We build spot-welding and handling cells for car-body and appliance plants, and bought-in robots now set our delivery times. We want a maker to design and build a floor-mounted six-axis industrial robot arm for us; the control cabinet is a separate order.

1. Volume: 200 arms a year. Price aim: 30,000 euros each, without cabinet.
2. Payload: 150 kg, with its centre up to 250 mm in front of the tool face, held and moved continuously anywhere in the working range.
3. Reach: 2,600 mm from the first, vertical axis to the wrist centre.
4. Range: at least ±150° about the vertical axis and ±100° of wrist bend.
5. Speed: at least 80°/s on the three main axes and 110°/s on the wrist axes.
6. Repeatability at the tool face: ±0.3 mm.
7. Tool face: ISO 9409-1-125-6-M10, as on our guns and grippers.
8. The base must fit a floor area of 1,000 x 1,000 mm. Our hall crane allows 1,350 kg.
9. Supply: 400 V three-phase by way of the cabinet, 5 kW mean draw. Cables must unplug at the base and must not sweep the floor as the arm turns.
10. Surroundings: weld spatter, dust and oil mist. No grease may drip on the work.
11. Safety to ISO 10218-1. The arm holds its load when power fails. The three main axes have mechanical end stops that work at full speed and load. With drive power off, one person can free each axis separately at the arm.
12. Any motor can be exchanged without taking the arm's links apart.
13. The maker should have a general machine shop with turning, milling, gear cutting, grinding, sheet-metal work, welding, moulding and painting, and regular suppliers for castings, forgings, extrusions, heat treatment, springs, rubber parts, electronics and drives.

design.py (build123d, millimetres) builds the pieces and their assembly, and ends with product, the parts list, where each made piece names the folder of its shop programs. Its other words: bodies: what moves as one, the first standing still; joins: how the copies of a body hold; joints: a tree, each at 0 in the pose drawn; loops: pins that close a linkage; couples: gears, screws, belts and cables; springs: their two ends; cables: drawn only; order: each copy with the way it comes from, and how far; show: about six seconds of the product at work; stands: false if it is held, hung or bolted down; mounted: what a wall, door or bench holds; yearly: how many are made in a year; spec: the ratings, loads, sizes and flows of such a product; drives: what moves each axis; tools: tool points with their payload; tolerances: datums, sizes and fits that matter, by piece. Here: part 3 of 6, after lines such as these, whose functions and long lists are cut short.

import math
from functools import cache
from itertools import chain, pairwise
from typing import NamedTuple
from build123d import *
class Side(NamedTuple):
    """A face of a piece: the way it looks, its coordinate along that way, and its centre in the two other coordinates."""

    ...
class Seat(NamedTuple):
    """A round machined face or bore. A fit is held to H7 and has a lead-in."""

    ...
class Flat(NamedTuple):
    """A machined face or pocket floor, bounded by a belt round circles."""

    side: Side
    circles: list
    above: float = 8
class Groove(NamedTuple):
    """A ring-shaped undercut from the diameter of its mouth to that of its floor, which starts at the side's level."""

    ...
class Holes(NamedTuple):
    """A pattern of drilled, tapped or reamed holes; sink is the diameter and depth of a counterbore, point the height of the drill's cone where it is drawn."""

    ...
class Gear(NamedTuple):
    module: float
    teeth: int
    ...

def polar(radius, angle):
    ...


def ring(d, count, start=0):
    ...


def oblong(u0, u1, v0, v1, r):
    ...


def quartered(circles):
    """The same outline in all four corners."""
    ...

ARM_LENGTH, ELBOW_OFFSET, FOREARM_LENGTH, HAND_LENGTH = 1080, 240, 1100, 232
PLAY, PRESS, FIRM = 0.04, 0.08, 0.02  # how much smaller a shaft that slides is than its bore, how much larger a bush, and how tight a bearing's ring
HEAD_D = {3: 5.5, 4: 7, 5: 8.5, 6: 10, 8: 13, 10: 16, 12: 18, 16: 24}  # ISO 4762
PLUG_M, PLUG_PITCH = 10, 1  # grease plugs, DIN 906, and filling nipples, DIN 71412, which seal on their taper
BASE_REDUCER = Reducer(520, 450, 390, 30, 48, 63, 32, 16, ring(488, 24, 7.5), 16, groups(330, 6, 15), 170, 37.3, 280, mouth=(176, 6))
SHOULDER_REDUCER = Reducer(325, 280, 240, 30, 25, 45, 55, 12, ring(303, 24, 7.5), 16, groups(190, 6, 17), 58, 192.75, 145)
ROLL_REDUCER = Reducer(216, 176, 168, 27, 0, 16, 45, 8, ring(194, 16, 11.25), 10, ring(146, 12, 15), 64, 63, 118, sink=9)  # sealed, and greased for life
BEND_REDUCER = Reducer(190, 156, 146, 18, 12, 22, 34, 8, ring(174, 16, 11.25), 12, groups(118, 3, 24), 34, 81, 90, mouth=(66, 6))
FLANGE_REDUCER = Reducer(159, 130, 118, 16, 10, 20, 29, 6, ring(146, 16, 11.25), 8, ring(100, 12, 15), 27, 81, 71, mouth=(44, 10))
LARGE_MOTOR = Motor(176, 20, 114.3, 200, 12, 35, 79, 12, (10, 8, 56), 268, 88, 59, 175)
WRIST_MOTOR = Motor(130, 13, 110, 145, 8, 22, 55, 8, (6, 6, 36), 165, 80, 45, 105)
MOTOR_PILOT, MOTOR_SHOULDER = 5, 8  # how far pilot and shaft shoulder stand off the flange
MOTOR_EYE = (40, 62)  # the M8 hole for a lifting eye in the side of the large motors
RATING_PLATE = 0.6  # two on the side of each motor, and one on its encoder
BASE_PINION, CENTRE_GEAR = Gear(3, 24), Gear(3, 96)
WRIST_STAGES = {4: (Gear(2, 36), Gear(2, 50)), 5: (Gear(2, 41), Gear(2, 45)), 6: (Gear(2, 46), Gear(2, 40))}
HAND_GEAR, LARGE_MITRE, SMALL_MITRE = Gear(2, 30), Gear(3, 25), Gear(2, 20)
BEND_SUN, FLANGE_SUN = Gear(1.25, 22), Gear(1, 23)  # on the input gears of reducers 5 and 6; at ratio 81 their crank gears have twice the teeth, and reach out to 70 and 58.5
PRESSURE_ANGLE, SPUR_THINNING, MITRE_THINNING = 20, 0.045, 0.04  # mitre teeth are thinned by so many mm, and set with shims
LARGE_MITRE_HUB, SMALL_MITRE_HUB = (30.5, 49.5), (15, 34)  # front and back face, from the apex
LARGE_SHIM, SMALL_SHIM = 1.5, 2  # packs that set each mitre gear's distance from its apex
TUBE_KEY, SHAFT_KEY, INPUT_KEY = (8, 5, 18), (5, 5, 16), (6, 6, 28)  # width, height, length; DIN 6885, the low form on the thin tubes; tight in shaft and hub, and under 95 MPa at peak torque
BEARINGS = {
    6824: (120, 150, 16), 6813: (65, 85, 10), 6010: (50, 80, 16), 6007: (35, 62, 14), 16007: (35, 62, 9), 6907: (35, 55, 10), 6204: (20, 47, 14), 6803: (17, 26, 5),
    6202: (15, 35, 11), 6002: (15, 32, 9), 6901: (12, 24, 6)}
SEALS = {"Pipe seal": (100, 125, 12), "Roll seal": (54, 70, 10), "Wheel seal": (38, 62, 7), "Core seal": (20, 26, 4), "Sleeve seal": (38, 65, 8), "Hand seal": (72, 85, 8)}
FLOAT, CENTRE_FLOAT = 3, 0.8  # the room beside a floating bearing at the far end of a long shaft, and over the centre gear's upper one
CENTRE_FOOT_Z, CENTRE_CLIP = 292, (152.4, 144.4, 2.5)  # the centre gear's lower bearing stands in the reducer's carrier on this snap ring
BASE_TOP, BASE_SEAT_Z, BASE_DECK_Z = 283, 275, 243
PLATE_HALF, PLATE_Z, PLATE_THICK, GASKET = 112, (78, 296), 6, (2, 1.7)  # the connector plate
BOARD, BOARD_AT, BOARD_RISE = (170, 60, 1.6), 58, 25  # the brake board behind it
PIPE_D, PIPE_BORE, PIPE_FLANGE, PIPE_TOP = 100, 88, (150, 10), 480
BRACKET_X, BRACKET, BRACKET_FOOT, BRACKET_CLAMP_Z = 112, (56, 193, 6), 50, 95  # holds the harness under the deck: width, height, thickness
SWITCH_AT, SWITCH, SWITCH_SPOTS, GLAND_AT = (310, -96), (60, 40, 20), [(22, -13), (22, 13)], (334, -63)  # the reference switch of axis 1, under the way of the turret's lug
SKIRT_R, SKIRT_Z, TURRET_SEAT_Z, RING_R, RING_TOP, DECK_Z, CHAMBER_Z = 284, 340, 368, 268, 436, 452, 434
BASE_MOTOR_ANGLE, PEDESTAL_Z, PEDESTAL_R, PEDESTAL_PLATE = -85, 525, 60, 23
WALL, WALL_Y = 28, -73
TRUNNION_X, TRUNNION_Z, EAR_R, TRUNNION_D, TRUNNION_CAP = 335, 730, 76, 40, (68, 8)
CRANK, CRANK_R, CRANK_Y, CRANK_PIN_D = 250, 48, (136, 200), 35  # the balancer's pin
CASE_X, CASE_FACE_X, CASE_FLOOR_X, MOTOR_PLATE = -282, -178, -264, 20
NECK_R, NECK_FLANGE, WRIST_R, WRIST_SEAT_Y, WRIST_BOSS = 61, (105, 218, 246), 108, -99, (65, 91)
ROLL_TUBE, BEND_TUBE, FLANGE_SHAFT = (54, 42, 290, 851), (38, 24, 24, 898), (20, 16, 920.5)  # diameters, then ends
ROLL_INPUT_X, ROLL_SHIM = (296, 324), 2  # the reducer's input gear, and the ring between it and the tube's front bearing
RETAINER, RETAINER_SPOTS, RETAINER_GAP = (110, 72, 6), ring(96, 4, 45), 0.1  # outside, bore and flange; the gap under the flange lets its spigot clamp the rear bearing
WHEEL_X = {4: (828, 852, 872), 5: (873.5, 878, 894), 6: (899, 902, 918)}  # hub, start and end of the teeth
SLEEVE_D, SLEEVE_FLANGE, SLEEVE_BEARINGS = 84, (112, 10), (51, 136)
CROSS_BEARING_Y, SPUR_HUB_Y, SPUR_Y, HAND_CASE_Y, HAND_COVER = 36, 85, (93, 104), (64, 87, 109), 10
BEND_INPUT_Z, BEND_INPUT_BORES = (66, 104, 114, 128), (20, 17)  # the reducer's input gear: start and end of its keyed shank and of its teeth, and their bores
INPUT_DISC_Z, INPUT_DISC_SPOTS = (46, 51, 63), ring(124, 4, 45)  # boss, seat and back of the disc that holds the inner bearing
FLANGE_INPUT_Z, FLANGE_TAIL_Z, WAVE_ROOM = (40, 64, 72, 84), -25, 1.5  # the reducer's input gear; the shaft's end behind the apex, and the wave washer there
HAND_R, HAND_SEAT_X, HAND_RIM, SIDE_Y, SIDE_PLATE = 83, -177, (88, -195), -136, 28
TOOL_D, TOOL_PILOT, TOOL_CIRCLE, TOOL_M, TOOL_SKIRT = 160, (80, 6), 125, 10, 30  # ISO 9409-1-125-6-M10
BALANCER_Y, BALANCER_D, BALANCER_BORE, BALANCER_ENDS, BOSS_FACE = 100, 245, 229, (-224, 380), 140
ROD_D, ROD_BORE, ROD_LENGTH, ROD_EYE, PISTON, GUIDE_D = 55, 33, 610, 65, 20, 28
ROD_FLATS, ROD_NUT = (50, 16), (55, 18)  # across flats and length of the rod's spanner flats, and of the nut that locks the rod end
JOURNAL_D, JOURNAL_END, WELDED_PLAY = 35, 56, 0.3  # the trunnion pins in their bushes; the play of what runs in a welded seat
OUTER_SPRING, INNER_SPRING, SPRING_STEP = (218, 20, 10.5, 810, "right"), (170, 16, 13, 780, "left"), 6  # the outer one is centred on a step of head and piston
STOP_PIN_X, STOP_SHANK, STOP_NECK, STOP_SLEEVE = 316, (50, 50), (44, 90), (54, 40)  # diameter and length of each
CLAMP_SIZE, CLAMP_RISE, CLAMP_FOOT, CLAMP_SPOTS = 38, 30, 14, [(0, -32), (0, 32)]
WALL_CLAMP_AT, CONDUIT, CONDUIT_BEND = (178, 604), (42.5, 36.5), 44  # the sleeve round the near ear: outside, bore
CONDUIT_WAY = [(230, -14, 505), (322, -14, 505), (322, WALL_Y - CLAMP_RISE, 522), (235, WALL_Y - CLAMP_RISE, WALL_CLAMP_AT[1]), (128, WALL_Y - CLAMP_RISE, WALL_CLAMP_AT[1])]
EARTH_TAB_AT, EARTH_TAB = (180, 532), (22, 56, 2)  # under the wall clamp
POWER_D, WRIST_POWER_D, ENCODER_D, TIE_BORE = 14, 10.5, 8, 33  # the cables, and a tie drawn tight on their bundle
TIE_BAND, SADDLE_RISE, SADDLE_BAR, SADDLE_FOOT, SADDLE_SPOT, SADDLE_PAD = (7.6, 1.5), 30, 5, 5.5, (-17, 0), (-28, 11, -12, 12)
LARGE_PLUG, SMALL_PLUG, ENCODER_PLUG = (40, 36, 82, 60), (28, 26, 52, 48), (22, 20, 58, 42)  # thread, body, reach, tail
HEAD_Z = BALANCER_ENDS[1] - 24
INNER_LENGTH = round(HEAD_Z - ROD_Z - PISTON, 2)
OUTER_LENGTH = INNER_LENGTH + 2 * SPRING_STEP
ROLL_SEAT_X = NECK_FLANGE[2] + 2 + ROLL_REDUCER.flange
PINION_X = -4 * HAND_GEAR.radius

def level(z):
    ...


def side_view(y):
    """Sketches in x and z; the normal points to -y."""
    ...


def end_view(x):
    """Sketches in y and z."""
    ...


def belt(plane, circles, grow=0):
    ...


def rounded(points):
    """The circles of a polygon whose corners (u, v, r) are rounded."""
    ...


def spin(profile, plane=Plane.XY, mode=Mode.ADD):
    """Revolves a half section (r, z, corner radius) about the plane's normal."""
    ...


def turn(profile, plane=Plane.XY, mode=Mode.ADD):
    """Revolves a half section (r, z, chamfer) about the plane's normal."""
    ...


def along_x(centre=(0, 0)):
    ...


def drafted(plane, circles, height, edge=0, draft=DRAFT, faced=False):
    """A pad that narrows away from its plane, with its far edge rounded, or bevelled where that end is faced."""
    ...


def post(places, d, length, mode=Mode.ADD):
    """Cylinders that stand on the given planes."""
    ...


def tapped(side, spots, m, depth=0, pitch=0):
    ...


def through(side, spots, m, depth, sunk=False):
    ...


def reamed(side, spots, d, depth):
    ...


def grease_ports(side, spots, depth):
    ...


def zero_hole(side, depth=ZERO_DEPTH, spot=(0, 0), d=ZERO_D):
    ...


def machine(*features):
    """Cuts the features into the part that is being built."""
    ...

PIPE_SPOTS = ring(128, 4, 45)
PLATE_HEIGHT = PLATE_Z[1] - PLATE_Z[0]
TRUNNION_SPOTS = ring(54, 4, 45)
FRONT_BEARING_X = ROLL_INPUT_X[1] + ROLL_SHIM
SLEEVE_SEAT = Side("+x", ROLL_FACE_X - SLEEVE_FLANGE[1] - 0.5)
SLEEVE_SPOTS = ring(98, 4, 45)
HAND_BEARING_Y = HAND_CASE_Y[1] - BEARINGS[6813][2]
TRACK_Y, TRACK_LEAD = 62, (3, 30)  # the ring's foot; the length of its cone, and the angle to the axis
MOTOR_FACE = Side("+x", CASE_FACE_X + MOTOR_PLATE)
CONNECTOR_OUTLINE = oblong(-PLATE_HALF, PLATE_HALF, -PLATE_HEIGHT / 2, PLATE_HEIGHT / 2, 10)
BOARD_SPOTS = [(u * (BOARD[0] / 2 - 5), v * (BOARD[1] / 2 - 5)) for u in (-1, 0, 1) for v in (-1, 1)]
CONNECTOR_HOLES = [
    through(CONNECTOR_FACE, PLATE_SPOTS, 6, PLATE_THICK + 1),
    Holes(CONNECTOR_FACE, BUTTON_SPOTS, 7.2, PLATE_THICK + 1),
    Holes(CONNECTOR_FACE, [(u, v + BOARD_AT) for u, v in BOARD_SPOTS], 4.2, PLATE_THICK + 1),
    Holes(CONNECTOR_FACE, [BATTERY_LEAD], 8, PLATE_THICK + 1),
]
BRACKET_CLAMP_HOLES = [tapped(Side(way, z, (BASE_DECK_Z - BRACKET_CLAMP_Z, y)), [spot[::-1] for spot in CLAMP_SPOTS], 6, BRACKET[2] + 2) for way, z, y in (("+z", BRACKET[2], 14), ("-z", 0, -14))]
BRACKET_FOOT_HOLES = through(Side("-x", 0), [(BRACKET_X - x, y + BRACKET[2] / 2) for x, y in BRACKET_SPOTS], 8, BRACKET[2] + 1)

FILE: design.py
def make_harness_bracket():
    width, height, thick = BRACKET
    foot = BRACKET_FOOT + thick / 2
    with BuildPart() as piece:
        extrude(belt(side_view(0), rounded([(0, 0, 2 * thick), (height, 0), (height, thick), (thick, thick, thick), (thick, foot), (0, foot)])), width / 2, both=True)
        machine(*BRACKET_CLAMP_HOLES, BRACKET_FOOT_HOLES)
    return piece.part


GASKET_WINDOW = oblong(14 - PLATE_HALF, PLATE_HALF - 14, 18 - PLATE_HEIGHT / 2, PLATE_HEIGHT / 2 - 18, 16)


def make_plate_gasket():
    with BuildPart() as piece:
        extrude(belt(Plane.XY, CONNECTOR_OUTLINE), GASKET[0])
        extrude(belt(Plane.XY, GASKET_WINDOW), GASKET[0], mode=Mode.SUBTRACT)
        machine(CONNECTOR_HOLES[0])
    return piece.part


def make_brake_board():
    with BuildPart() as board:
        with BuildSketch():
            Rectangle(*BOARD[:2])
            with Locations(*BOARD_SPOTS):
                Circle(1.6, mode=Mode.SUBTRACT)
        extrude(amount=BOARD[2])
    return board.part


# Gears. Profiles are half sections: radius, z, chamfer. A tooth and the keyway lie on +x.
class Spur(NamedTuple):
    gear: Gear
    profile: list
    teeth_z: tuple
    bore: float
    key: tuple = ()


def slip(d):
    """The radius of a shaft that slides into a bore of this size."""
    return (d - PLAY) / 2


def journal(d):
    """The radius of a shaft under a bearing's inner ring, about k5."""
    return (d + (FIRM if d > 40 else FIRM / 2)) / 2


def housing(d):
    """The radius of a bore round a bearing's outer ring, about N7."""
    return (d - (FIRM if d > 40 else FIRM / 2)) / 2


def key_depths(key):
    """Depth of the seat in the shaft and of the way in the hub."""
    return key[1] * 0.55, key[1] * 0.45 + 0.2


def tooth_half(gear, radius, thinning, teeth=0):
    """Half the angle that an involute tooth takes at a radius, in degrees."""
    teeth = teeth or gear.teeth
    pitch, pressure = gear.module * teeth / 2, math.radians(PRESSURE_ANGLE)
    angle = math.acos(min(1, pitch * math.cos(pressure) / radius))
    return math.degrees(math.pi / 2 / teeth - thinning / 2 / pitch + math.tan(pressure) - pressure - math.tan(angle) + angle)


def toothed_face(flank, teeth):
    """A gear's outline from one flank: (radius, half angle) at root, foot, pitch circle and tip."""
    edges = []
    for k in range(teeth):
        rise, fall = ([polar(r, 360 * k / teeth + side * half) for r, half in flank] for side in (-1, 1))
        following = polar(flank[0][0], 360 * (k + 1) / teeth - flank[0][1])
        edges += [Edge.make_line(*rise[:2]), Edge.make_three_point_arc(*rise[1:]), Edge.make_line(rise[3], fall[3])]
        edges += [Edge.make_three_point_arc(*fall[:0:-1]), Edge.make_line(fall[1], fall[0]), Edge.make_line(fall[0], following)]
    return Face(Wire(edges))


def spur_gear(spur):
    gear, (start, end) = spur.gear, spur.teeth_z
    root, foot = gear.radius - 1.25 * gear.module, gear.radius - 0.85 * gear.module
    flank = [(r, tooth_half(gear, r, gear.thinning)) for r in (foot, gear.radius, gear.tip + 0.2)]
    flank.insert(0, (root, flank[0][1] + math.degrees(0.14 * gear.module / root)))
    with BuildPart() as piece:
        turn(spur.profile)
        gaps = Face(Wire.make_circle(gear.tip + 2), [toothed_face(flank, gear.teeth).outer_wire()])
        extrude(level(start) * gaps, end - start, dir=(0, 0, 1), mode=Mode.SUBTRACT)
        if spur.key:
            Box(spur.bore / 2 + key_depths(spur.key)[1], spur.key[0], 2000, align=(Align.MIN, Align.CENTER, Align.CENTER), mode=Mode.SUBTRACT)
    return piece.part


def wrist_pinion(axis):
    """It sits against the motor shaft's shoulder, and its teeth lie in the plane of its wheel."""
    face = MOTOR_FACE.level + FOREARM_LENGTH
    start, end = WHEEL_X[axis][1] - face - (axis != 4), WHEEL_X[axis][2] - face + (axis != 4)
    gear = WRIST_STAGES[axis][0]
    bore, hub, tip, tail = WRIST_MOTOR.shaft_d / 2, 20, gear.tip, -WRIST_MOTOR.shaft - 1
    nose = [(bore, tail, 0.5), (hub, tail, 1), (hub, start)] if tail < start else [(bore, start, 0.5)]
    return Spur(gear, [*nose, (tip, start, 0.5), (tip, end, 0.5), (hub, end), (hub, -MOTOR_SHOULDER, 1), (bore, -MOTOR_SHOULDER, 0.5)], (start, end), 2 * bore, WRIST_MOTOR.key)


def wrist_wheel(axis, bore, hub, key):
    front, start, end = WHEEL_X[axis]
    gear = WRIST_STAGES[axis][1]
    return Spur(gear, [(bore / 2, front, 0.5), (hub / 2, front), (hub / 2, start), (gear.tip, start, 0.5), (gear.tip, end, 0.5), (bore / 2, end, 0.5)], (start, end), bore, key)


def hand_gear(bore, key=()):
    start, end = SPUR_Y
    hub = [(bore / 2, SPUR_HUB_Y, 0.5), (15, SPUR_HUB_Y, 0.5), (15, start)] if key else [(bore / 2, start, 0.5)]
    return Spur(HAND_GEAR, [*hub, (HAND_GEAR.tip, start, 0.5), (HAND_GEAR.tip, end, 0.5), (bore / 2, end, 0.5)], SPUR_Y, bore, key)


CENTRE_Z = (TURRET_SEAT_Z + BASE_REDUCER.rear + 3, 425)
CENTRE_SPOTS = ring(146, 6)
CENTRE_GEAR_HOLES = through(Side("+z", CENTRE_Z[1]), CENTRE_SPOTS, 8, CENTRE_Z[1] - CENTRE_Z[0] + 1)
CENTRE = Spur(CENTRE_GEAR, [
    (54, CENTRE_Z[0] - 5, 1), (slip(120), CENTRE_Z[0] - 5, 1), (slip(120), CENTRE_Z[0]), (CENTRE_GEAR.tip, CENTRE_Z[0], 0.5), (CENTRE_GEAR.tip, CENTRE_Z[1], 0.5),
    (64, CENTRE_Z[1]), (64, DECK_Z - 16), (journal(120), DECK_Z - 16), (journal(120), DECK_Z, 1), (54, DECK_Z, 1)], CENTRE_Z, 108)
PINION_Z = (CENTRE_Z[0] - 1 - PEDESTAL_Z, CENTRE_Z[1] + 1 - PEDESTAL_Z)
PINION_SEAT = PINION_Z[0] + 17
PINION = Spur(BASE_PINION, [
    (17.5, PINION_SEAT, 0.5), (23, PINION_SEAT), (23, PINION_Z[0], 0.5), (BASE_PINION.tip, PINION_Z[0], 0.5), (BASE_PINION.tip, PINION_Z[1], 0.5),
    (28, PINION_Z[1]), (28, -MOTOR_SHOULDER, 1), (17.5, -MOTOR_SHOULDER, 0.5)], PINION_Z, LARGE_MOTOR.shaft_d, LARGE_MOTOR.key)
WRIST_PINIONS = {axis: wrist_pinion(axis) for axis in WHEEL_X}
WHEEL_BEARING_X = WHEEL_X[4][2] - BEARINGS[16007][2]  # its outer ring floats in the roll wheel, whose bore also takes a seal and lies 3 clear of the keyway
WHEEL_SEAT_R, ROLL_TIP = BEARINGS[16007][1] / 2, WRIST_STAGES[4][1].tip
ROLL_WHEEL = Spur(WRIST_STAGES[4][1], [
    (25, WHEEL_X[4][0], 0.5), (29.5, WHEEL_X[4][0]), (29.5, WHEEL_X[4][0] + 1.5), (34, WHEEL_X[4][0] + 1.5, 0.5), (34, WHEEL_X[4][1] - 7), (38, WHEEL_X[4][1] - 7, 0.5), (38, WHEEL_X[4][1]),
    (ROLL_TIP, WHEEL_X[4][1], 0.5), (ROLL_TIP, WHEEL_X[4][2], 0.5), (WHEEL_SEAT_R, WHEEL_X[4][2], 0.5), (WHEEL_SEAT_R, WHEEL_X[4][1]), (25, WHEEL_X[4][1], 0.5)], WHEEL_X[4][1:], 50, TUBE_KEY)
BEND_WHEEL, FLANGE_WHEEL = wrist_wheel(5, 35, 52, TUBE_KEY), wrist_wheel(6, 14, 24, SHAFT_KEY)
HAND_SPUR, IDLER = hand_gear(17, SHAFT_KEY), hand_gear(2 * housing(BEARINGS[6202][1]))


def make_centre_gear():
    with BuildPart() as piece:
        add(spur_gear(CENTRE))
        machine(CENTRE_GEAR_HOLES)
    return piece.part


def make_base_pinion():
    return spur_gear(PINION)


def make_roll_pinion():
    return spur_gear(WRIST_PINIONS[4])


def make_bend_pinion():
    return spur_gear(WRIST_PINIONS[5])


def make_flange_pinion():
    return spur_gear(WRIST_PINIONS[6])


def make_roll_wheel():
    return spur_gear(ROLL_WHEEL)


def make_bend_wheel():
    return spur_gear(BEND_WHEEL)


def make_flange_wheel():
    return spur_gear(FLANGE_WHEEL)


def make_hand_gear():
    return spur_gear(HAND_SPUR)


def make_idler_gear():
    return spur_gear(IDLER)


# Shafts and other turned pieces
class Turned(NamedTuple):
    """A half section; circlip grooves as (z, width, floor diameter); key seats on +x as (key, z, shaft diameter); holes."""

    profile: list
    grooves: list = []
    keys: list = []
    holes: list = []


CIRCLIPS = {14: (13.4, 1), 15: (14.3, 1), 17: (16.2, 1), 35: (33, 1.5), 50: (47, 2)}  # DIN 471: groove and thickness by shaft


def clip_groove(d, z):
    return z, CIRCLIPS[d][1] + 0.1, CIRCLIPS[d][0]


def turned_piece(piece):
    with BuildPart() as part:
        turn(piece.profile)
        for z, width, floor in piece.grooves:
            turn([(floor / 2, z), (floor, z), (floor, z + width), (floor / 2, z + width)], mode=Mode.SUBTRACT)
        for key, z, d in piece.keys:
            with BuildSketch(end_view(d / 2 - key_depths(key)[0])):
                with Locations((0, z)):
                    SlotOverall(key[2], key[0], rotation=90)
            extrude(amount=key[1], mode=Mode.SUBTRACT)
        machine(*piece.holes)
    return part.part


def tube(outer, inner, start, end, edge=0.5):
    return [(inner / 2, start, edge), (outer / 2, start, edge), (outer / 2, end, edge), (inner / 2, end, edge)]


def flanged_bush(outer, inner, length, flange_d, flange):
    """Its flange lies under z = 0."""
    return [(inner / 2, -flange, 0.5), (flange_d / 2, -flange), (flange_d / 2, 0), (outer / 2, 0), (outer / 2, length, 0.5), (inner / 2, length, 0.5)]


SLEEVE_END = SLEEVE_BEARINGS[1] + BEARINGS[6007][2]
SLEEVE_SEAL_X, SLEEVE_RING_X = SLEEVE_END + 2, 200  # its lip seal, and the O-ring round it
NOSE_BEARINGS_X, TAIL_BEARINGS_X = SMALL_MITRE_HUB[1] + SMALL_SHIM, BEND_TUBE[3] - 10
CORE_SEAL_X = TAIL_BEARINGS_X - FLOAT - SEALS["Core seal"][2]
ROLL_BEARING_X, FRONT_COLLAR = WHEEL_X[4][0] - BEARINGS[6010][2], FRONT_BEARING_X + BEARINGS[6010][2]
CROSS_COLLAR = CROSS_BEARING_Y + 2 * BEARINGS[6204][2]
MITRE_BORE, MITRE_KEY_Z, LARGE_KEY_Z = 14, sum(SMALL_MITRE_HUB) / 2 + 1, sum(LARGE_MITRE_HUB) / 2
LARGE_CLIP_Z = LARGE_MITRE_HUB[0] - LARGE_SHIM - CIRCLIPS[35][1]
END_THREAD = tapped(Side("-z", FLANGE_SHAFT[1]), [(0, 0)], 5, 12)
STUB = [(0, FLANGE_SHAFT[1]), (slip(MITRE_BORE), FLANGE_SHAFT[1], 0.5), (slip(MITRE_BORE), NOSE_BEARINGS_X + 0.5)]  # carries a small mitre gear
MITRE_KEY_SEAT = (SHAFT_KEY, MITRE_KEY_Z, MITRE_BORE)

# The three long shafts are ground outside for their seals. Each has a bearing at either end, and is located at one of them
ROLL_SHAFT = Turned([
    (ROLL_TUBE[1] / 2, ROLL_TUBE[2]), (slip(50), ROLL_TUBE[2], 1), (slip(50), FRONT_BEARING_X - 1), (journal(50), FRONT_BEARING_X), (journal(50), FRONT_COLLAR),
    (slip(ROLL_TUBE[0]), FRONT_COLLAR), (slip(ROLL_TUBE[0]), ROLL_BEARING_X, 0.8), (journal(50), ROLL_BEARING_X), (journal(50), ROLL_TUBE[3], 1), (ROLL_TUBE[1] / 2, ROLL_TUBE[3])],
    [clip_groove(50, ROLL_INPUT_X[0] - 2.1)], [(TUBE_KEY, sum(ROLL_INPUT_X) / 2, 50), (TUBE_KEY, (WHEEL_X[4][0] + ROLL_TUBE[3]) / 2, 50)])
BEND_SHAFT = Turned([
    (housing(26), BEND_TUBE[2], 0.5), (slip(35), BEND_TUBE[2], 1), (slip(35), SLEEVE_BEARINGS[0] - 1), (journal(35), SLEEVE_BEARINGS[0]), (journal(35), SLEEVE_END), (slip(BEND_TUBE[0]), SLEEVE_END),
    (slip(BEND_TUBE[0]), WHEEL_BEARING_X, 0.6), (journal(35), WHEEL_BEARING_X), (journal(35), WHEEL_X[4][2] - 1), (slip(35), WHEEL_X[4][2]), (slip(35), BEND_TUBE[3], 1), (13, BEND_TUBE[3], 0.5),
    (13, CORE_SEAL_X), (BEND_TUBE[1] / 2, CORE_SEAL_X), (BEND_TUBE[1] / 2, NOSE_BEARINGS_X + 10), (housing(26), NOSE_BEARINGS_X + 10)],
    [clip_groove(35, LARGE_CLIP_Z - 0.1), clip_groove(35, WHEEL_X[5][2])], [(TUBE_KEY, LARGE_KEY_Z, 35), (TUBE_KEY, (WHEEL_X[5][0] + WHEEL_X[5][2]) / 2, 35)])
CORE_SHAFT = Turned([
    *STUB, (journal(17), NOSE_BEARINGS_X + 0.5, 0.5), (journal(17), NOSE_BEARINGS_X + 10), (slip(FLANGE_SHAFT[0]), NOSE_BEARINGS_X + 10), (slip(FLANGE_SHAFT[0]), TAIL_BEARINGS_X, 0.6),
    (journal(17), TAIL_BEARINGS_X), (journal(17), WHEEL_X[6][0], 0.3), (slip(14), WHEEL_X[6][0]), (slip(14), FLANGE_SHAFT[2], 0.5), (0, FLANGE_SHAFT[2])],
    [clip_groove(14, WHEEL_X[6][2])], [MITRE_KEY_SEAT, (SHAFT_KEY, (WHEEL_X[6][0] + WHEEL_X[6][2]) / 2, 14)], [END_THREAD])
CROSS_SHAFT = Turned([
    *STUB, (journal(20), CROSS_BEARING_Y + 0.5, 0.5), (journal(20), CROSS_COLLAR), (12.5, CROSS_COLLAR), (12.5, SPUR_HUB_Y), (slip(17), SPUR_HUB_Y), (slip(17), SPUR_Y[1] + 3, 0.5), (0, SPUR_Y[1] + 3)],
    [clip_groove(17, SPUR_Y[1])], [MITRE_KEY_SEAT, (SHAFT_KEY, (SPUR_HUB_Y + SPUR_Y[1]) / 2, 17)], [END_THREAD])

# The input shafts of axes 5 and 6 run right through their reducers, with a bearing on either side
INPUT_COLLAR = INPUT_DISC_Z[1] + BEARINGS[6907][2]
BEND_PILOT_Z, FLANGE_PILOT_Z = BEND_REDUCER.face - WRIST_SEAT_Y, FLANGE_REDUCER.face + PINION_X - HAND_SEAT_X  # the outer bearings
BEND_INPUT_SHAFT = Turned([
    (0, BEND_TUBE[2]), (slip(35), BEND_TUBE[2], 1), (slip(35), INPUT_DISC_Z[1] - 1), (journal(35), INPUT_DISC_Z[1]), (journal(35), INPUT_COLLAR), (20.5, INPUT_COLLAR), (20.5, INPUT_COLLAR + 3),
    (15, INPUT_COLLAR + 3), (15, BEND_INPUT_Z[0]), (slip(BEND_INPUT_BORES[0]), BEND_INPUT_Z[0]), (slip(BEND_INPUT_BORES[0]), BEND_INPUT_Z[1] - 1, 0.5), (slip(BEND_INPUT_BORES[1]), BEND_INPUT_Z[1] - 1), (slip(BEND_INPUT_BORES[1]), BEND_PILOT_Z), (journal(15), BEND_PILOT_Z),
    (journal(15), BEND_PILOT_Z + BEARINGS[6002][2], 0.5), (0, BEND_PILOT_Z + BEARINGS[6002][2])],
    [clip_groove(35, LARGE_CLIP_Z - 0.1), clip_groove(BEND_INPUT_BORES[1], BEND_INPUT_Z[3])], [(TUBE_KEY, LARGE_KEY_Z, 35), (INPUT_KEY, sum(BEND_INPUT_Z[:2]) / 2, BEND_INPUT_BORES[0])])

INPUT_DISC_BACK = Side("+z", INPUT_DISC_Z[2])
INPUT_DISC_SCREW_HOLES = through(INPUT_DISC_BACK, INPUT_DISC_SPOTS, 6, INPUT_DISC_Z[2] - INPUT_DISC_Z[1] + 0.5, sunk=True)
INPUT_DISC_WAYS = Holes(INPUT_DISC_BACK, ring(92, 8, 22.5), 9, INPUT_DISC_SCREW_HOLES.depth)  # for the grease; they also take the fixture's screws
INPUT_DISC_GROOVE = Groove(Side("-z", INPUT_DISC_Z[1] - 2.15), BEARINGS[6907][1], 58, 2.15)
INPUT_DISC = Turned([
    (BEARINGS[6907][1] / 2, INPUT_DISC_Z[0], 0.5), (34, INPUT_DISC_Z[0], 0.5), (34, INPUT_DISC_Z[1]), (slip(BEND_REDUCER.body_d), INPUT_DISC_Z[1], 1), (slip(BEND_REDUCER.body_d), INPUT_DISC_Z[2], 0.5),
    (26, INPUT_DISC_Z[2], 0.5), (26, INPUT_COLLAR), (BEARINGS[6907][1] / 2, INPUT_COLLAR)], holes=[INPUT_DISC_SCREW_HOLES, INPUT_DISC_WAYS, INPUT_DISC_GROOVE])
PILOT_WIDTH = BEARINGS[6901][2]
FLANGE_INPUT_SHAFT = Turned([
    (0, FLANGE_TAIL_Z), (journal(12), FLANGE_TAIL_Z, 0.5), (journal(12), FLANGE_TAIL_Z + PILOT_WIDTH), (slip(MITRE_BORE), FLANGE_TAIL_Z + PILOT_WIDTH, 0.3), (slip(MITRE_BORE), SMALL_MITRE_HUB[1]),
    (10, SMALL_MITRE_HUB[1]), (10, FLANGE_INPUT_Z[0]), (slip(14), FLANGE_INPUT_Z[0]), (slip(14), FLANGE_PILOT_Z, 0.3), (journal(12), FLANGE_PILOT_Z),
    (journal(12), FLANGE_PILOT_Z + PILOT_WIDTH, 0.5), (0, FLANGE_PILOT_Z + PILOT_WIDTH)],
    [clip_groove(14, SMALL_MITRE_HUB[0] - 1.1), clip_groove(14, FLANGE_INPUT_Z[3])], [MITRE_KEY_SEAT, (SHAFT_KEY, sum(FLANGE_INPUT_Z[:2]) / 2, 14)])

IDLER_BEARING_Y = (sum(SPUR_Y) - BEARINGS[6202][2]) / 2
IDLER_STUD = Turned([
    (0, HAND_CASE_Y[1] - 12), ((12 + FIRM) / 2, HAND_CASE_Y[1] - 12, 0.8), ((12 + FIRM) / 2, HAND_CASE_Y[1]), (10, HAND_CASE_Y[1]), (10, IDLER_BEARING_Y), (BEARINGS[6202][0] / 2, IDLER_BEARING_Y),
    (BEARINGS[6202][0] / 2, HAND_CASE_Y[2] - 0.3, 0.5), (0, HAND_CASE_Y[2] - 0.3)], [clip_groove(15, IDLER_BEARING_Y + 11)])  # the cover keeps it in
SLEEVE_BACK, SLEEVE_SEAT_R = SLEEVE_SEAT.level + SLEEVE_FLANGE[1], BEARINGS[6007][1] / 2
SLEEVE_SCREW_HOLES = through(Side("+z", SLEEVE_BACK), SLEEVE_SPOTS, 6, SLEEVE_FLANGE[1] + 0.5, sunk=True)
SLEEVE = Turned([
    (SLEEVE_SEAT_R, SLEEVE_BEARINGS[0], 0.5), (38, SLEEVE_BEARINGS[0], 1), (38, 168), (slip(SLEEVE_D), 172), (slip(SLEEVE_D), SLEEVE_SEAT.level), (SLEEVE_FLANGE[0] / 2, SLEEVE_SEAT.level, 0.5),
    (SLEEVE_FLANGE[0] / 2, SLEEVE_BACK, 0.5), (33, SLEEVE_BACK, 1), (33, SLEEVE_SEAL_X + 12), (32.5, SLEEVE_SEAL_X + 9), (32.5, SLEEVE_SEAL_X),
    (SLEEVE_SEAT_R, SLEEVE_SEAL_X, 0.5), (SLEEVE_SEAT_R, SLEEVE_BEARINGS[1]), (28, SLEEVE_BEARINGS[1]), (28, SLEEVE_BEARINGS[0] + 14), (SLEEVE_SEAT_R, SLEEVE_BEARINGS[0] + 14)],
    [(SLEEVE_RING_X - 1.8, 3.6, SLEEVE_D - 4)], holes=[SLEEVE_SCREW_HOLES])
RETAINER_X = CASE_FLOOR_X + FOREARM_LENGTH + RETAINER_GAP
RETAINER_BACK = Side("+z", RETAINER_X + RETAINER[2])
RETAINER_HOLES = through(RETAINER_BACK, RETAINER_SPOTS, 6, RETAINER[2] + 1)
ROLL_RETAINER = Turned([
    (RETAINER[1] / 2, WHEEL_X[4][0], 0.5), (BEARINGS[6010][1] / 2 - 0.1, WHEEL_X[4][0], 0.5), (BEARINGS[6010][1] / 2 - 0.1, RETAINER_X), (RETAINER[0] / 2, RETAINER_X, 0.5),
    (RETAINER[0] / 2, RETAINER_BACK.level, 0.5), (RETAINER[1] / 2, RETAINER_BACK.level, 0.5)], holes=[RETAINER_HOLES])
TOOL_FACE = Side("+z", HAND_LENGTH + HAND_SEAT_X - FLANGE_REDUCER.face)
TOOL_CARRIER_HOLES = through(TOOL_FACE, FLANGE_REDUCER.carrier_spots, FLANGE_REDUCER.carrier_m, TOOL_FACE.level + 1, sunk=True)
TOOL_BACK = TOOL_FACE.level - TOOL_SKIRT
TOOL_THREADS = tapped(TOOL_FACE, ring(TOOL_CIRCLE, 6), TOOL_M, 12.5)
TOOL_PIN_HOLE = reamed(TOOL_FACE, [polar(TOOL_CIRCLE / 2, 90)], 10, 11)
TOOL_ZERO = zero_hole(Side("-y", -TOOL_D / 2, (0, 8)), 8)
TOOL_FLANGE = Turned([
    (0, PILOT_WIDTH + WAVE_ROOM), (BEARINGS[6901][1] / 2, PILOT_WIDTH + WAVE_ROOM), (BEARINGS[6901][1] / 2, 0, 0.5),
    (FLANGE_REDUCER.carrier_d / 2, 0), (FLANGE_REDUCER.carrier_d / 2, -5, 0.5), (67, -5), (67, TOOL_BACK, 0.5), (74, TOOL_BACK, 0.5), (74, -3), (TOOL_D / 2, -3, 1), (TOOL_D / 2, TOOL_FACE.level, 1.5),
    (TOOL_PILOT[0] / 2, TOOL_FACE.level, 0.8), (TOOL_PILOT[0] / 2, TOOL_FACE.level - TOOL_PILOT[1]), (0, TOOL_FACE.level - TOOL_PILOT[1])],
    holes=[TOOL_CARRIER_HOLES, TOOL_THREADS, TOOL_PIN_HOLE, TOOL_ZERO])
PIPE_Z = BASE_DECK_Z - PIPE_FLANGE[1]
PIPE = Turned(tube(2 * slip(PIPE_D), PIPE_BORE, PIPE_Z + 3, PIPE_TOP, 1.5))
PIPE_RING = Turned(tube(PIPE_FLANGE[0], PIPE_D + 0.2, PIPE_Z, BASE_DECK_Z), holes=[through(Side("-z", PIPE_Z), PIPE_SPOTS, 8, PIPE_FLANGE[1] + 1)])
STOP_PIN = Turned([
    (0, -STOP_SHANK[1]), (slip(STOP_SHANK[0]), -STOP_SHANK[1], 1), (slip(STOP_SHANK[0]), 0), (STOP_NECK[0] / 2, 8), (STOP_NECK[0] / 2, STOP_NECK[1], 1.5), (0, STOP_NECK[1])],
    holes=[tapped(Side("-z", -STOP_SHANK[1]), [(0, 0)], 10, 20)])

# Balancer
CAP_Z, BOSS_D, BOSS_BORE, VENT_Z = BALANCER_ENDS[0] + 8, 66, 46, -31
BARREL_END = BALANCER_ENDS[1] - 12
VENT = grease_ports(Side("+y", BALANCER_D / 2, (0, VENT_Z)), [(0, 0)], 13)  # under the barrel, for a breather
BOSS_SEATS = [Seat(Side(way, sign * BALANCER_D / 2), BOSS_D + 0.2, 20, above=1) for way, sign in (("+x", 1), ("-x", -1))]
BARREL = Turned([(BALANCER_BORE / 2, CAP_Z), (BALANCER_D / 2, CAP_Z, 5), (BALANCER_D / 2, BARREL_END, 2), (BALANCER_BORE / 2, BARREL_END)], holes=[VENT, *BOSS_SEATS])
SPIGOT, BOSS_HEIGHT = BALANCER_BORE / 2 - 0.15, 12
SPRING_BOSS, SPRING_RIM = INNER_SPRING[0] / 2 - INNER_SPRING[1] - 2, OUTER_SPRING[0] / 2 - OUTER_SPRING[1] - 1.5  # they centre the inner and the outer spring
GUIDE_RING_Z, GUIDE_RING_D, GUIDE_RING_LENGTH, WIPER = HEAD_Z - BOSS_HEIGHT, 65, 30, 7
BALANCER_HEAD = Turned([
    (GUIDE_RING_D / 2, GUIDE_RING_Z, 0.8), (SPRING_BOSS, GUIDE_RING_Z, 2), (SPRING_BOSS, HEAD_Z), (SPRING_RIM, HEAD_Z, 1), (SPRING_RIM, HEAD_Z + SPRING_STEP), (SPIGOT, HEAD_Z + SPRING_STEP, 1),
    (SPIGOT, BARREL_END), (BALANCER_D / 2, BARREL_END, 2), (BALANCER_D / 2, BALANCER_ENDS[1], 4), (GUIDE_RING_D / 2, BALANCER_ENDS[1], 0.5)])
BALANCER_CAP = Turned([  # welded in for good, with a 5 mm seam that bears 1 MN, so that nobody can let the springs out
    (GUIDE_D / 2, BALANCER_ENDS[0], 0.5), (BALANCER_D / 2, BALANCER_ENDS[0], 3), (BALANCER_D / 2, CAP_Z, 0.5), (SPIGOT, CAP_Z), (SPIGOT, CAP_Z + 4, 1), (GUIDE_D / 2, CAP_Z + 4, 0.8)])
GUIDE = Turned(tube(GUIDE_D - WELDED_PLAY, 20, BALANCER_ENDS[0] - 4, 270, 1))
BOSS = Turned(tube(BOSS_D, BOSS_BORE, BALANCER_BORE / 2 + 0.5, BOSS_FACE, 0.8))
ROD_BUSH_LENGTH, ROD_BUSH_D, ROD_THREAD, ROD_END_LENGTH = 30, 36, (36, 3, 72), 125
SPANNER_FLATS = [Flat(Side(way, sign * ROD_FLATS[0] / 2), oblong(-30, 30, ROD_LENGTH - ROD_FLATS[1], ROD_LENGTH + 14, 9), 4) for way, sign in (("+x", 1), ("-x", -1))]
ROD = Turned([
    (ROD_BUSH_D / 2, 0, 0.8), (ROD_D / 2 - 0.1, 0, 1), (ROD_D / 2 - 0.1, ROD_LENGTH, 1.5), (ROD_BORE / 2, ROD_LENGTH), (ROD_BORE / 2, 2 * ROD_BUSH_LENGTH), (ROD_BUSH_D / 2, 2 * ROD_BUSH_LENGTH)],
    holes=[tapped(Side("+z", ROD_LENGTH), [(0, 0)], ROD_THREAD[0], ROD_THREAD[2], ROD_THREAD[1]), *SPANNER_FLATS])
PISTON_R = BALANCER_BORE / 2 - 2
PISTON_DISC = Turned([
    (ROD_D / 2, 0, 1), (PISTON_R, 0, 2), (PISTON_R, PISTON - SPRING_STEP, 1), (SPRING_RIM, PISTON - SPRING_STEP), (SPRING_RIM, PISTON, 1), (SPRING_BOSS, PISTON),
    (SPRING_BOSS, PISTON + BOSS_HEIGHT, 2), (ROD_D / 2, PISTON + BOSS_HEIGHT, 1)])
ROD_BUSH = Turned(tube(ROD_BUSH_D + PRESS, GUIDE_D, 0, ROD_BUSH_LENGTH))
GUIDE_RING = Turned(flanged_bush(GUIDE_RING_D + PRESS, ROD_D, GUIDE_RING_LENGTH, 75, 5))
TRUNNION_BUSH = Turned(flanged_bush(BOSS_BORE + PRESS, JOURNAL_D, 24, 56, 1.5))
JOURNAL_R, JOURNAL_STEP = (JOURNAL_D - WELDED_PLAY) / 2, BALANCER_Y - WALL_Y - BOSS_FACE - 2.5  # the pins' shoulders, not the cast ears, hold the balancer sideways
TRUNNION_PIN = Turned([
    (0, -JOURNAL_END), (JOURNAL_R, -JOURNAL_END, 1.5), (JOURNAL_R, -JOURNAL_STEP), (slip(TRUNNION_D), -JOURNAL_STEP, 0.5), (slip(TRUNNION_D), 0), (TRUNNION_CAP[0] / 2, 0, 0.5), (TRUNNION_CAP[0] / 2, TRUNNION_CAP[1], 1), (0, TRUNNION_CAP[1])], holes=[
    through(Side("+z", TRUNNION_CAP[1]), TRUNNION_SPOTS, 6, TRUNNION_CAP[1] + 1), tapped(Side("+z", TRUNNION_CAP[1]), [(0, 0)], 6, 8),
    Holes(Side("+z", TRUNNION_CAP[1]), [(0, 0)], 5, 56), Holes(Side("+x", JOURNAL_R, (0, -44)), [(0, 0)], 3, JOURNAL_R)])
CRANK_PIN_LENGTH = CRANK_Y[1] - BALANCER_Y + 12
CRANK_PIN = Turned([(0, -CRANK_PIN_LENGTH), (slip(CRANK_PIN_D), -CRANK_PIN_LENGTH, 1.5), (slip(CRANK_PIN_D), 0), (22, 0, 0.5), (22, 8, 1.5), (0, 8)], holes=[tapped(Side("-z", -CRANK_PIN_LENGTH), [(0, 0)], 12, 26)])


def make_roll_tube():
    return turned_piece(ROLL_SHAFT)


def make_bend_tube():
    return turned_piece(BEND_SHAFT)


def make_core_shaft():
    return turned_piece(CORE_SHAFT)


def make_cross_shaft():
    return turned_piece(CROSS_SHAFT)


def make_bend_input_shaft():
    return turned_piece(BEND_INPUT_SHAFT)


def make_input_disc():
    return turned_piece(INPUT_DISC)


def make_flange_input_shaft():
    return turned_piece(FLANGE_INPUT_SHAFT)


def make_stop_pin():
    return turned_piece(STOP_PIN)


def make_idler_stud():
    return turned_piece(IDLER_STUD)


def make_bearing_sleeve():
    return turned_piece(SLEEVE)


def make_roll_retainer():
    return turned_piece(ROLL_RETAINER)


def make_tool_flange():
    return turned_piece(TOOL_FLANGE)


def make_cable_pipe():
    return turned_piece(PIPE)


def make_pipe_flange():
    return turned_piece(PIPE_RING)


def make_balancer_barrel():
    return turned_piece(BARREL)


def make_balancer_head():
    return turned_piece(BALANCER_HEAD)


def make_balancer_cap():
    return turned_piece(BALANCER_CAP)


def make_guide_tube():
    return turned_piece(GUIDE)


def make_trunnion_boss():
    return turned_piece(BOSS)


def make_balancer_rod():
    return turned_piece(ROD)


def make_piston():
    return turned_piece(PISTON_DISC)


def make_trunnion_bush():
    return turned_piece(TRUNNION_BUSH)


def make_trunnion_pin():
    return turned_piece(TRUNNION_PIN)


def make_crank_pin():
    return turned_piece(CRANK_PIN)


def make_outer_spring():
    return plain_ring(OUTER_SPRING[0], OUTER_SPRING[0] - 2 * OUTER_SPRING[1], OUTER_LENGTH)


def make_inner_spring():
    return plain_ring(INNER_SPRING[0], INNER_SPRING[0] - 2 * INNER_SPRING[1], INNER_LENGTH)


# Bought parts
@cache
def plain_ring(outer, inner, height):
    with BuildPart() as piece:
        with BuildSketch():
            Circle(outer / 2)
            Circle(inner / 2, mode=Mode.SUBTRACT)
        extrude(amount=height)
    return piece.part


def make_rod_bush():
    return turned_piece(ROD_BUSH)


def make_guide_ring():
    return turned_piece(GUIDE_RING)


def hexagon(across, start, height, mode=Mode.ADD):
    with BuildSketch(level(start)) as flats:
        RegularPolygon(across / 2, 6, major_radius=False, rotation=30)
    extrude(flats.sketch, height, mode=mode)


@cache
def make_screw(m, length):
    with BuildPart() as screw:
        turn([(0, -length), (m / 2, -length, 0.5), (m / 2, 0), (HEAD_D[m] / 2, 0), (HEAD_D[m] / 2, m, m / 10), (0, m)])
        hexagon(0.8 * m, 0.45 * m, m, Mode.SUBTRACT)
    return screw.part


def make_dowel(d, length):
    with BuildPart() as pin:
        turn([(0, 0), (d / 2, 0, d / 10), (d / 2, length, d / 10), (0, length)])
    return pin.part


def make_key(key):
    """It lies in a seat on +x, with its underside at x = 0."""
    with BuildPart() as piece:
        with BuildSketch(Plane.YZ):
            SlotOverall(key[2], key[0], rotation=90)
        extrude(amount=key[1])
    return piece.part


@cache
def make_circlip(outer, inner, thickness):
    with BuildPart() as clip:
        add(plain_ring(outer, inner, thickness))
        Box(outer, inner / 5, 10, align=(Align.MAX, Align.CENTER, Align.CENTER), mode=Mode.SUBTRACT)
    return clip.part


def shaft_clip(d):
    return make_circlip(CIRCLIPS[d][0] + 2 + d / 6, *CIRCLIPS[d])


@cache
def bearing_ring(number, outer):
    """The balls are drawn as a ridge in the outer ring, which runs in the inner ring's groove."""
    bore, outside, width = BEARINGS[number]
    gap, section = 0.15 * outer, (outside - bore) / 2
    race, rim, half = bore / 2 + 0.32 * section + gap, (outside if outer else bore) / 2, width / 5 - gap
    ridge = [(race, width / 2 + half), (race - section / 8, width / 2 + half), (race - section / 8, width / 2 - half), (race, width / 2 - half)]
    with BuildPart() as piece:
        turn([(rim, 0), (rim, width), (race, width), *ridge, (race, 0)])
    return piece.part


@cache
def make_o_ring(bore, cord):
    with BuildPart() as piece:
        Torus((bore + cord) / 2, cord / 2)
    return piece.part


@cache
def make_lip_seal(shaft, outside, width):
    """Its open side, toward the grease, looks along +z."""
    r, rim = shaft / 2, outside / 2
    t = min(2, (rim - r) / 4)
    with BuildPart() as seal:
        turn([(r + t / 2, 0), (rim, 0), (rim, width), (rim - t, width), (rim - t, t), (r + 1.5 * t, t), (r + 1.25 * t, width - t / 2), (r, width - t / 2), (r, width - 1.25 * t)])
    return seal.part


def make_seal_track():
    (length, angle), bore, r, width = TRACK_LEAD, (WRIST_BOSS[0] - FIRM) / 2, SEALS["Hand seal"][0] / 2, HAND_BEARING_Y - TRACK_Y
    with BuildPart() as track:
        spin([(bore, 0, 0.5), (r, 0, 0.3), (r, width - length, 1), (r - length * math.tan(math.radians(angle)), width), (bore, width)])
    return track.part


def make_wave_washer():
    """It is bent 0.3 further than it sits."""
    r, strip, rise = BEARINGS[6901][1] / 2 - 0.2, 0.3, WAVE_ROOM
    with BuildPart() as washer:
        with BuildSketch(Plane.XZ):
            with BuildLine():
                lower, upper = (ThreePointArc((-r, z + rise), (0, z), (r, z + rise)) for z in (0, strip))
                Line(lower @ 0, upper @ 0)
                Line(lower @ 1, upper @ 1)
            make_face()
        extrude(amount=r + 1, both=True)
        add(Pos(0, 0, -1) * plain_ring(2 * r - 0.2, 17, 4), mode=Mode.INTERSECT)
    return washer.part


def make_pipe_grommet():
    """It is stretched 2% over the pipe's upper edge, which lies at z = 0."""
    inner, outer = PIPE_BORE / 2, PIPE_D / 2
    with BuildPart() as grommet:
        spin([(inner - 2, -10), (inner, -10), (inner, 0), (outer - 1.1, 0), (outer - 1.1, -3), (outer + 2, -3), (outer + 2, 3, 2), (inner - 2, 3, 3)])
    return grommet.part


@cache
def make_grease_plug():
    with BuildPart() as plug:
        turn([(0, -8), (PLUG_M / 2, -8, 0.5), (PLUG_M / 2, 0, 0.5), (0, 0)])
        hexagon(5, -4, 6, Mode.SUBTRACT)
    return plug.part


@cache
def make_grease_nipple(m=6, across=7, collar=3):
    with BuildPart() as nipple:
        turn([(0, -5.5), (m / 2, -5.5), (m / 2, collar), (2.4, collar + 1), (2.4, collar + 3.5), (3.25, collar + 5), (2.2, collar + 7.5), (0, collar + 7.5)])
        hexagon(across, 0, collar)
    return nipple.part


def make_eye_bolt():
    with BuildPart() as bolt:
        turn([(0, -13), (4, -13, 0.5), (4, 0), (10, 0), (10, 4), (5, 8), (0, 8)])
        with Locations(Pos(0, 0, 18) * Rot(0, 90, 0)):
            Torus(14, 4)
    return bolt.part


SEAL_Z, SEAL_CORD = -8, 2.65  # the O-rings on a reducer's pilot and in its carrier's face


@cache
def make_reducer_case(unit):
    body, back = slip(unit.body_d) - 0.02, -unit.rear
    nose = [(body, unit.flange), (body, unit.flange + unit.nose, 1)] if unit.nose else []
    groove = [(body, SEAL_Z - 1.8), (body - 2, SEAL_Z - 1.8), (body - 2, SEAL_Z + 1.8), (body, SEAL_Z + 1.8)]
    with BuildPart() as case:
        turn([(unit.bore / 2 + 0.5, back), (body, back, 1.5), *groove, (body, 0), (unit.flange_d / 2, 0, 1), (unit.flange_d / 2, unit.flange, 1), *nose,
              (unit.carrier_d / 2 + 0.3, unit.flange + unit.nose), (unit.carrier_d / 2 + 0.3, back + 8), (unit.bore / 2 + 0.5, back + 8)])
        machine(through(Side("+z", unit.flange), unit.case_spots, unit.case_m, unit.flange + 0.1, sunk=bool(unit.sink)))
    return case.part


def carrier_threads(unit):
    return Holes(Side("+z", unit.face), unit.carrier_spots, unit.carrier_m, 2 * unit.carrier_m)


@cache
def make_reducer_carrier(unit):
    with BuildPart() as carrier:
        turn(tube(2 * slip(unit.carrier_d) - 0.04, unit.bore + 1, 8.3 - unit.rear, unit.face, 1))
        turn(tube(unit.face_seal + SEAL_CORD + 3.6, unit.face_seal + SEAL_CORD - 3.6, unit.face - 2, unit.face + 1, 0.2), mode=Mode.SUBTRACT)
        machine(carrier_threads(unit), *[Seat(Side("+z", unit.face), *unit.mouth) for _ in unit.mouth[:1]])
    return carrier.part


def make_base_carrier():
    """Its bore has a seat for the centre gear's lower bearing."""
    _, d, width = BEARINGS[6824]
    foot = TURRET_SEAT_Z - CENTRE_FOOT_Z
    with BuildPart() as carrier:
        add(make_reducer_carrier(BASE_REDUCER))
        turn([(d / 2, foot - width, 0.5), (BASE_REDUCER.bore / 2 + 5, foot - width), (BASE_REDUCER.bore / 2 + 5, BASE_REDUCER.face - BASE_REDUCER.mouth[1]), (d / 2, BASE_REDUCER.face - BASE_REDUCER.mouth[1], 1)])
        machine(Groove(Side("-z", foot), d, CENTRE_CLIP[0], CENTRE_CLIP[2] + 0.15))
    return carrier.part


def keyway(d, key, start, end):
    extrude(belt(level(start), [(0, -key[0] / 2, 0), (d / 2 + key_depths(key)[1], -key[0] / 2, 0), (d / 2 + key_depths(key)[1], key[0] / 2, 0), (0, key[0] / 2, 0)]), end - start, mode=Mode.SUBTRACT)


def key_place(key, z, d):
    return Pos(d / 2 - key_depths(key)[0], 0, z)


BASE_INPUT_THREADS = Holes(Side("-z", TURRET_SEAT_Z - CENTRE_Z[0]), CENTRE_SPOTS, 8, 18)
INPUT_END = 52  # where the input gears of axes 2 and 3 end, inside the carrier


def make_base_input():
    top, r, foot = BASE_INPUT_THREADS.side.level, BASE_REDUCER.bore / 2, TURRET_SEAT_Z - CENTRE_FOOT_Z
    shoulder = foot - BEARINGS[6824][2]
    with BuildPart() as gear:
        turn([(60, top), (r, top), (r, shoulder - 3), (64, shoulder - 3), (64, shoulder), (journal(120), shoulder), (journal(120), foot, 1), (54, foot, 1), (54, top + 6), (60, top + 6)])
        machine(BASE_INPUT_THREADS)
    return gear.part


def make_main_input(motor_z):
    """The input gear of axis 2 or 3, bored and keyed for a motor whose flange lies at motor_z."""
    start, end, r = motor_z + MOTOR_SHOULDER, motor_z + LARGE_MOTOR.shaft, SHOULDER_REDUCER.bore / 2
    with BuildPart() as gear:
        turn([(17.5, start, 0.5), (r, start, 1), (r, INPUT_END, 1), (6.75, INPUT_END), (6.75, end), (17.5, end)])
        keyway(LARGE_MOTOR.shaft_d, LARGE_MOTOR.key, start, end)
    return gear.part


def make_roll_input():
    """The hollow input gear, which its seller bores and keys for the roll tube."""
    start, end = (ROLL_SEAT_X - x for x in ROLL_INPUT_X[::-1])
    with BuildPart() as gear:
        turn(tube(ROLL_REDUCER.bore, 50, start, end))
        keyway(50, TUBE_KEY, start, end)
    return gear.part


def shanked_input(unit, sun, stations, bores, key):
    """An input gear whose seller keys the shank, and leaves a plain bore and a rim of 1.3 tooth depths or more under the teeth; these are drawn at their tips."""
    (start, step, teeth, end), (wide, narrow), neck = stations, (d / 2 for d in bores), sun.radius - 1.25 * sun.module
    with BuildPart() as gear:
        turn([(narrow, start), (unit.bore / 2, start, 0.5), (unit.bore / 2, step + 3, 0.5), (neck, step + 3), (neck, teeth), (sun.tip, teeth, 0.3), (sun.tip, end, 0.5), (narrow, end, 0.3)])
        post([level(start)], 2 * wide, step - start, Mode.SUBTRACT)
        keyway(2 * wide, key, start, step)
    return gear.part


def make_bend_input():
    return shanked_input(BEND_REDUCER, BEND_SUN, BEND_INPUT_Z, BEND_INPUT_BORES, INPUT_KEY)


def make_flange_input():
    return shanked_input(FLANGE_REDUCER, FLANGE_SUN, FLANGE_INPUT_Z, (14, 14), SHAFT_KEY)


@cache
def make_mitre(gear, face, hub, bore, hub_d, key):
    """A stock mitre gear, which its seller rebores and keys, with its apex at the origin; the teeth are those of the spur gear on its back cone."""
    m, r, cone = gear.module, gear.radius, gear.radius * math.sqrt(2)
    radii = [cone - 1.25 * m, cone - 0.9 * m, cone, cone + 1.05 * m]
    flank = [(math.tan(math.pi / 4 + math.atan(q / cone - 1)), math.sqrt(2) * tooth_half(gear, q, MITRE_THINNING, gear.teeth * math.sqrt(2))) for q in radii]
    heel = lambda rise: (r + rise * m / math.sqrt(2), r - rise * m / math.sqrt(2))
    toe = lambda rise: tuple(v * (1 - face / cone) for v in heel(rise))
    back = heel(-2.6)[1]
    with BuildPart() as mitre:
        turn([(bore / 2, hub[0]), (sum(toe(0)) - hub[0], hub[0]), toe(1), heel(1), heel(-2.6), (hub_d / 2, back), (hub_d / 2, hub[1], 0.5), (bore / 2, hub[1])])
        loft([level(z) * toothed_face([(q * z, half) for q, half in flank], gear.teeth) for z in (toe(1)[1] - 1, hub[1] + 1)], ruled=True, mode=Mode.INTERSECT)
        keyway(bore, key, 0, hub[1] + 1)
    return mitre.part


def motor_sockets(motor):
    """Where the power and the encoder socket stand: out along x, and along z."""
    return (motor.square / 2 + 7, motor.socket_z), (motor.cap_d / 2 + 6, motor.body + motor.cap / 2)


def motor_plugs(motor):
    return LARGE_PLUG if motor.square > 150 else SMALL_PLUG, ENCODER_PLUG


def eye_thread(motor):
    return Holes(Side("+x", motor.square / 2 - 4.5, MOTOR_EYE), [(0, 0)] * (motor.square > 150), 8, 16)


@cache
def make_motor(motor):
    half, notch = motor.square / 2, polar(motor.bolt_circle / 2, 45)[0] - HEAD_D[motor.bolt_m] / 2 - 2.5
    cross = lambda h: rounded([point for corner in quartered([(h, notch, 3), (notch, notch, 8), (notch, h, 3)]) for point in corner])
    stack, brake = motor.flange + 0.1 * motor.body, 0.76 * motor.body
    with BuildPart() as piece:
        extrude(belt(Plane.XY, oblong(-half, half, -half, half, 12)), motor.flange)
        for start, end, inset in ((motor.flange, stack, 3), (stack, brake, 4.5), (brake, motor.body, 3)):
            extrude(belt(level(start), cross(half - inset)), end - start)
        turn([(0, -MOTOR_PILOT), (slip(motor.pilot_d), -MOTOR_PILOT, 0.8), (slip(motor.pilot_d), 0), (0, 0)])
        cap, top = motor.cap_d / 2, motor.body + motor.cap
        spin([(0, motor.body), (cap + 8, motor.body), (cap + 8, motor.body + 6, 2), (cap, motor.body + 6), (cap - 1, top, 6), (0, top)])
        extrude(belt(level(top), oblong(-0.6 * cap, 0.6 * cap, -0.36 * cap, 0.36 * cap, 2)), RATING_PLATE)
        for inset, width, start, end in ((4.5, 0.22, 0.38, 0.56), (3, 0.38, 0.82, 0.98)):
            extrude(belt(side_view(half - inset), oblong(-width * half, width * half, start * motor.body, end * motor.body, 2)), -RATING_PLATE)
        for (x, z), (thread, *_) in zip(motor_sockets(motor), motor_plugs(motor)):
            extrude(belt(end_view(x), oblong(-thread / 2 - 5, thread / 2 + 5, z - thread / 2 - 5, z + thread / 2 + 5, 4)), -16)
            post([Side("+x", x, (0, z)).plane()], thread, 15)
        machine(through(Side("+z", motor.flange), motor.spots, motor.bolt_m, motor.flange + 0.1), *[holes for holes in [eye_thread(motor)] if holes.spots])
        turn(rotor_profile(motor, 0.5), mode=Mode.SUBTRACT)
    return piece.part


def rotor_profile(motor, gap=0):
    """Journal, magnet core, brake disc and encoder disc."""
    neck, core, body = motor.shaft_d / 2 + 4 + gap, 0.28 * motor.square + gap, motor.body
    points = [(0, -MOTOR_SHOULDER - gap), (neck, -MOTOR_SHOULDER - gap)]
    for r, start, end in ((core, 0.18 * body, 0.72 * body), (core, 0.84 * body, 0.87 * body), (0.3 * motor.cap_d + gap, body + 16, body + 19)):
        points += [(neck, start - gap), (r, start - gap), (r, end + gap), (neck, end + gap)]
    return points[:-1] + [(0, points[-1][1])]


def tip_thread(motor):
    return Holes(Side("-z", -motor.shaft), [(0, 0)], motor.tip_m, 2.5 * motor.tip_m)


@cache
def make_rotor(motor):
    with BuildPart() as rotor:
        turn([(0, -motor.shaft), (slip(motor.shaft_d), -motor.shaft, 1), (slip(motor.shaft_d), -MOTOR_SHOULDER), *rotor_profile(motor)[1:]])
        add(key_place(motor.key, motor.key[2] / 2 + 4 - motor.shaft, motor.shaft_d) * make_key(motor.key))
        machine(tip_thread(motor))
    return rotor.part


@cache
def make_plug(size):
    """An angled circular plug, whose tail points along +x."""
    thread, d, reach, tail = size
    bend = 0.6 * d
    with BuildPart() as plug:
        turn([(thread / 2, 1), (thread / 2 + 4, 1, 1), (thread / 2 + 4, 24, 1), (0, 24), (0, 15), (thread / 2, 15)])
        with BuildLine(Plane.XZ) as path:
            FilletPolyline((0, 20), (0, reach), (tail - 20, reach), radius=bend)
        sweep(Face(Wire.make_circle(d / 2, level(20))), path.line)
        turn([(0, tail - 22), (d / 2 + 2.5, tail - 22, 1), (d / 2 + 2.5, tail - 8, 1), (d / 2 - 2, tail - 8), (d / 2 - 3, tail), (0, tail)], along_x((0, reach)))
    return plug.part

@cache
def make_cable_clamp(bore):
    r, foot = CLAMP_SIZE / 2, CLAMP_SPOTS[1][1] + 8
    with BuildPart() as clamp:
        extrude(belt(Plane.YZ, rounded([(-foot, 0), (foot, 0), (foot, CLAMP_FOOT, 2), (r + 5, CLAMP_FOOT), (r + 5, CLAMP_RISE + r + 5, r + 4), (-r - 5, CLAMP_RISE + r + 5, r + 4), (-r - 5, CLAMP_FOOT), (-foot, CLAMP_FOOT, 2)])), 12, both=True)
        post([Side("+x", -20, (0, CLAMP_RISE)).plane()], bore, 40, Mode.SUBTRACT)
        machine(through(Side("+z", CLAMP_FOOT), CLAMP_SPOTS, 6, CLAMP_FOOT + 1))
    return clamp.part


def conduit_path():
    with BuildLine() as path:
        FilletPolyline(*CONDUIT_WAY, radius=CONDUIT_BEND)
    return path.wire()


def make_conduit():  # its ribs are left out
    path = conduit_path()
    with BuildPart() as conduit:
        with BuildSketch(Plane(path @ 0, z_dir=path % 0)):
            Circle(CONDUIT[0] / 2)
            Circle(CONDUIT[1] / 2, mode=Mode.SUBTRACT)
        sweep(path=path)
    return conduit.part


@cache
def make_cable_tie(bore, bar=0):
    """It is drawn round a cable or a bundle and, on +x, round the bar of a saddle."""
    (width, thick), loop = TIE_BAND, [(0, 0, bore / 2), ((bore + bar) / 2, 0, bar / 2)]
    with BuildPart() as tie:
        with BuildSketch(level(-width / 2)):
            add(belt(Plane.XY, loop, thick)) if bar else Circle(bore / 2 + thick)
            add(belt(Plane.XY, loop), mode=Mode.SUBTRACT) if bar else Circle(bore / 2, mode=Mode.SUBTRACT)
        extrude(amount=width)
        with Locations((-bore / 2 - 4, 0, 0)):
            Box(7, 9, 11)
    return tie.part


@cache
def make_tie_saddle():
    """It stands on z = 0, and the cables run along x."""
    top, inside = SADDLE_RISE - TIE_BORE / 2, TIE_BAND[0] / 2 + 0.4
    with BuildPart() as saddle:
        extrude(belt(Plane.XY, oblong(SADDLE_SPOT[0] - 8, inside + 4, -10, 10, 3)), SADDLE_FOOT)
        extrude([belt(end_view(x), rounded([(-7, 1), (7, 1), (5, top, 2), (-5, top, 2)])) for x in (-inside - 4, inside)], 4)
        post([Side("+x", -inside - 1, (0, top - SADDLE_BAR / 2)).plane()], SADDLE_BAR, 2 * inside + 2)
        machine(through(Side("+z", SADDLE_FOOT), [SADDLE_SPOT], 6, SADDLE_FOOT + 1))
    return saddle.part


def make_earth_tab():
    width, length, thick = EARTH_TAB
    with BuildPart() as tab:
        extrude(belt(Plane.XY, oblong(-width / 2, width / 2, 11 - length, 11, 4)), thick)
        machine(through(Side("+z", thick), [(0, 0), (0, 22 - length)], 6, thick + 1))
    return tab.part


def make_reference_switch():
    with BuildPart() as switch:
        add(drafted(Plane.XY, oblong(-SWITCH[0] / 2, SWITCH[0] / 2, -SWITCH[1] / 2, SWITCH[1] / 2, 4), SWITCH[2], 1))
        machine(through(Side("+z", SWITCH[2]), SWITCH_SPOTS, 5, SWITCH[2] + 1))
    return switch.part
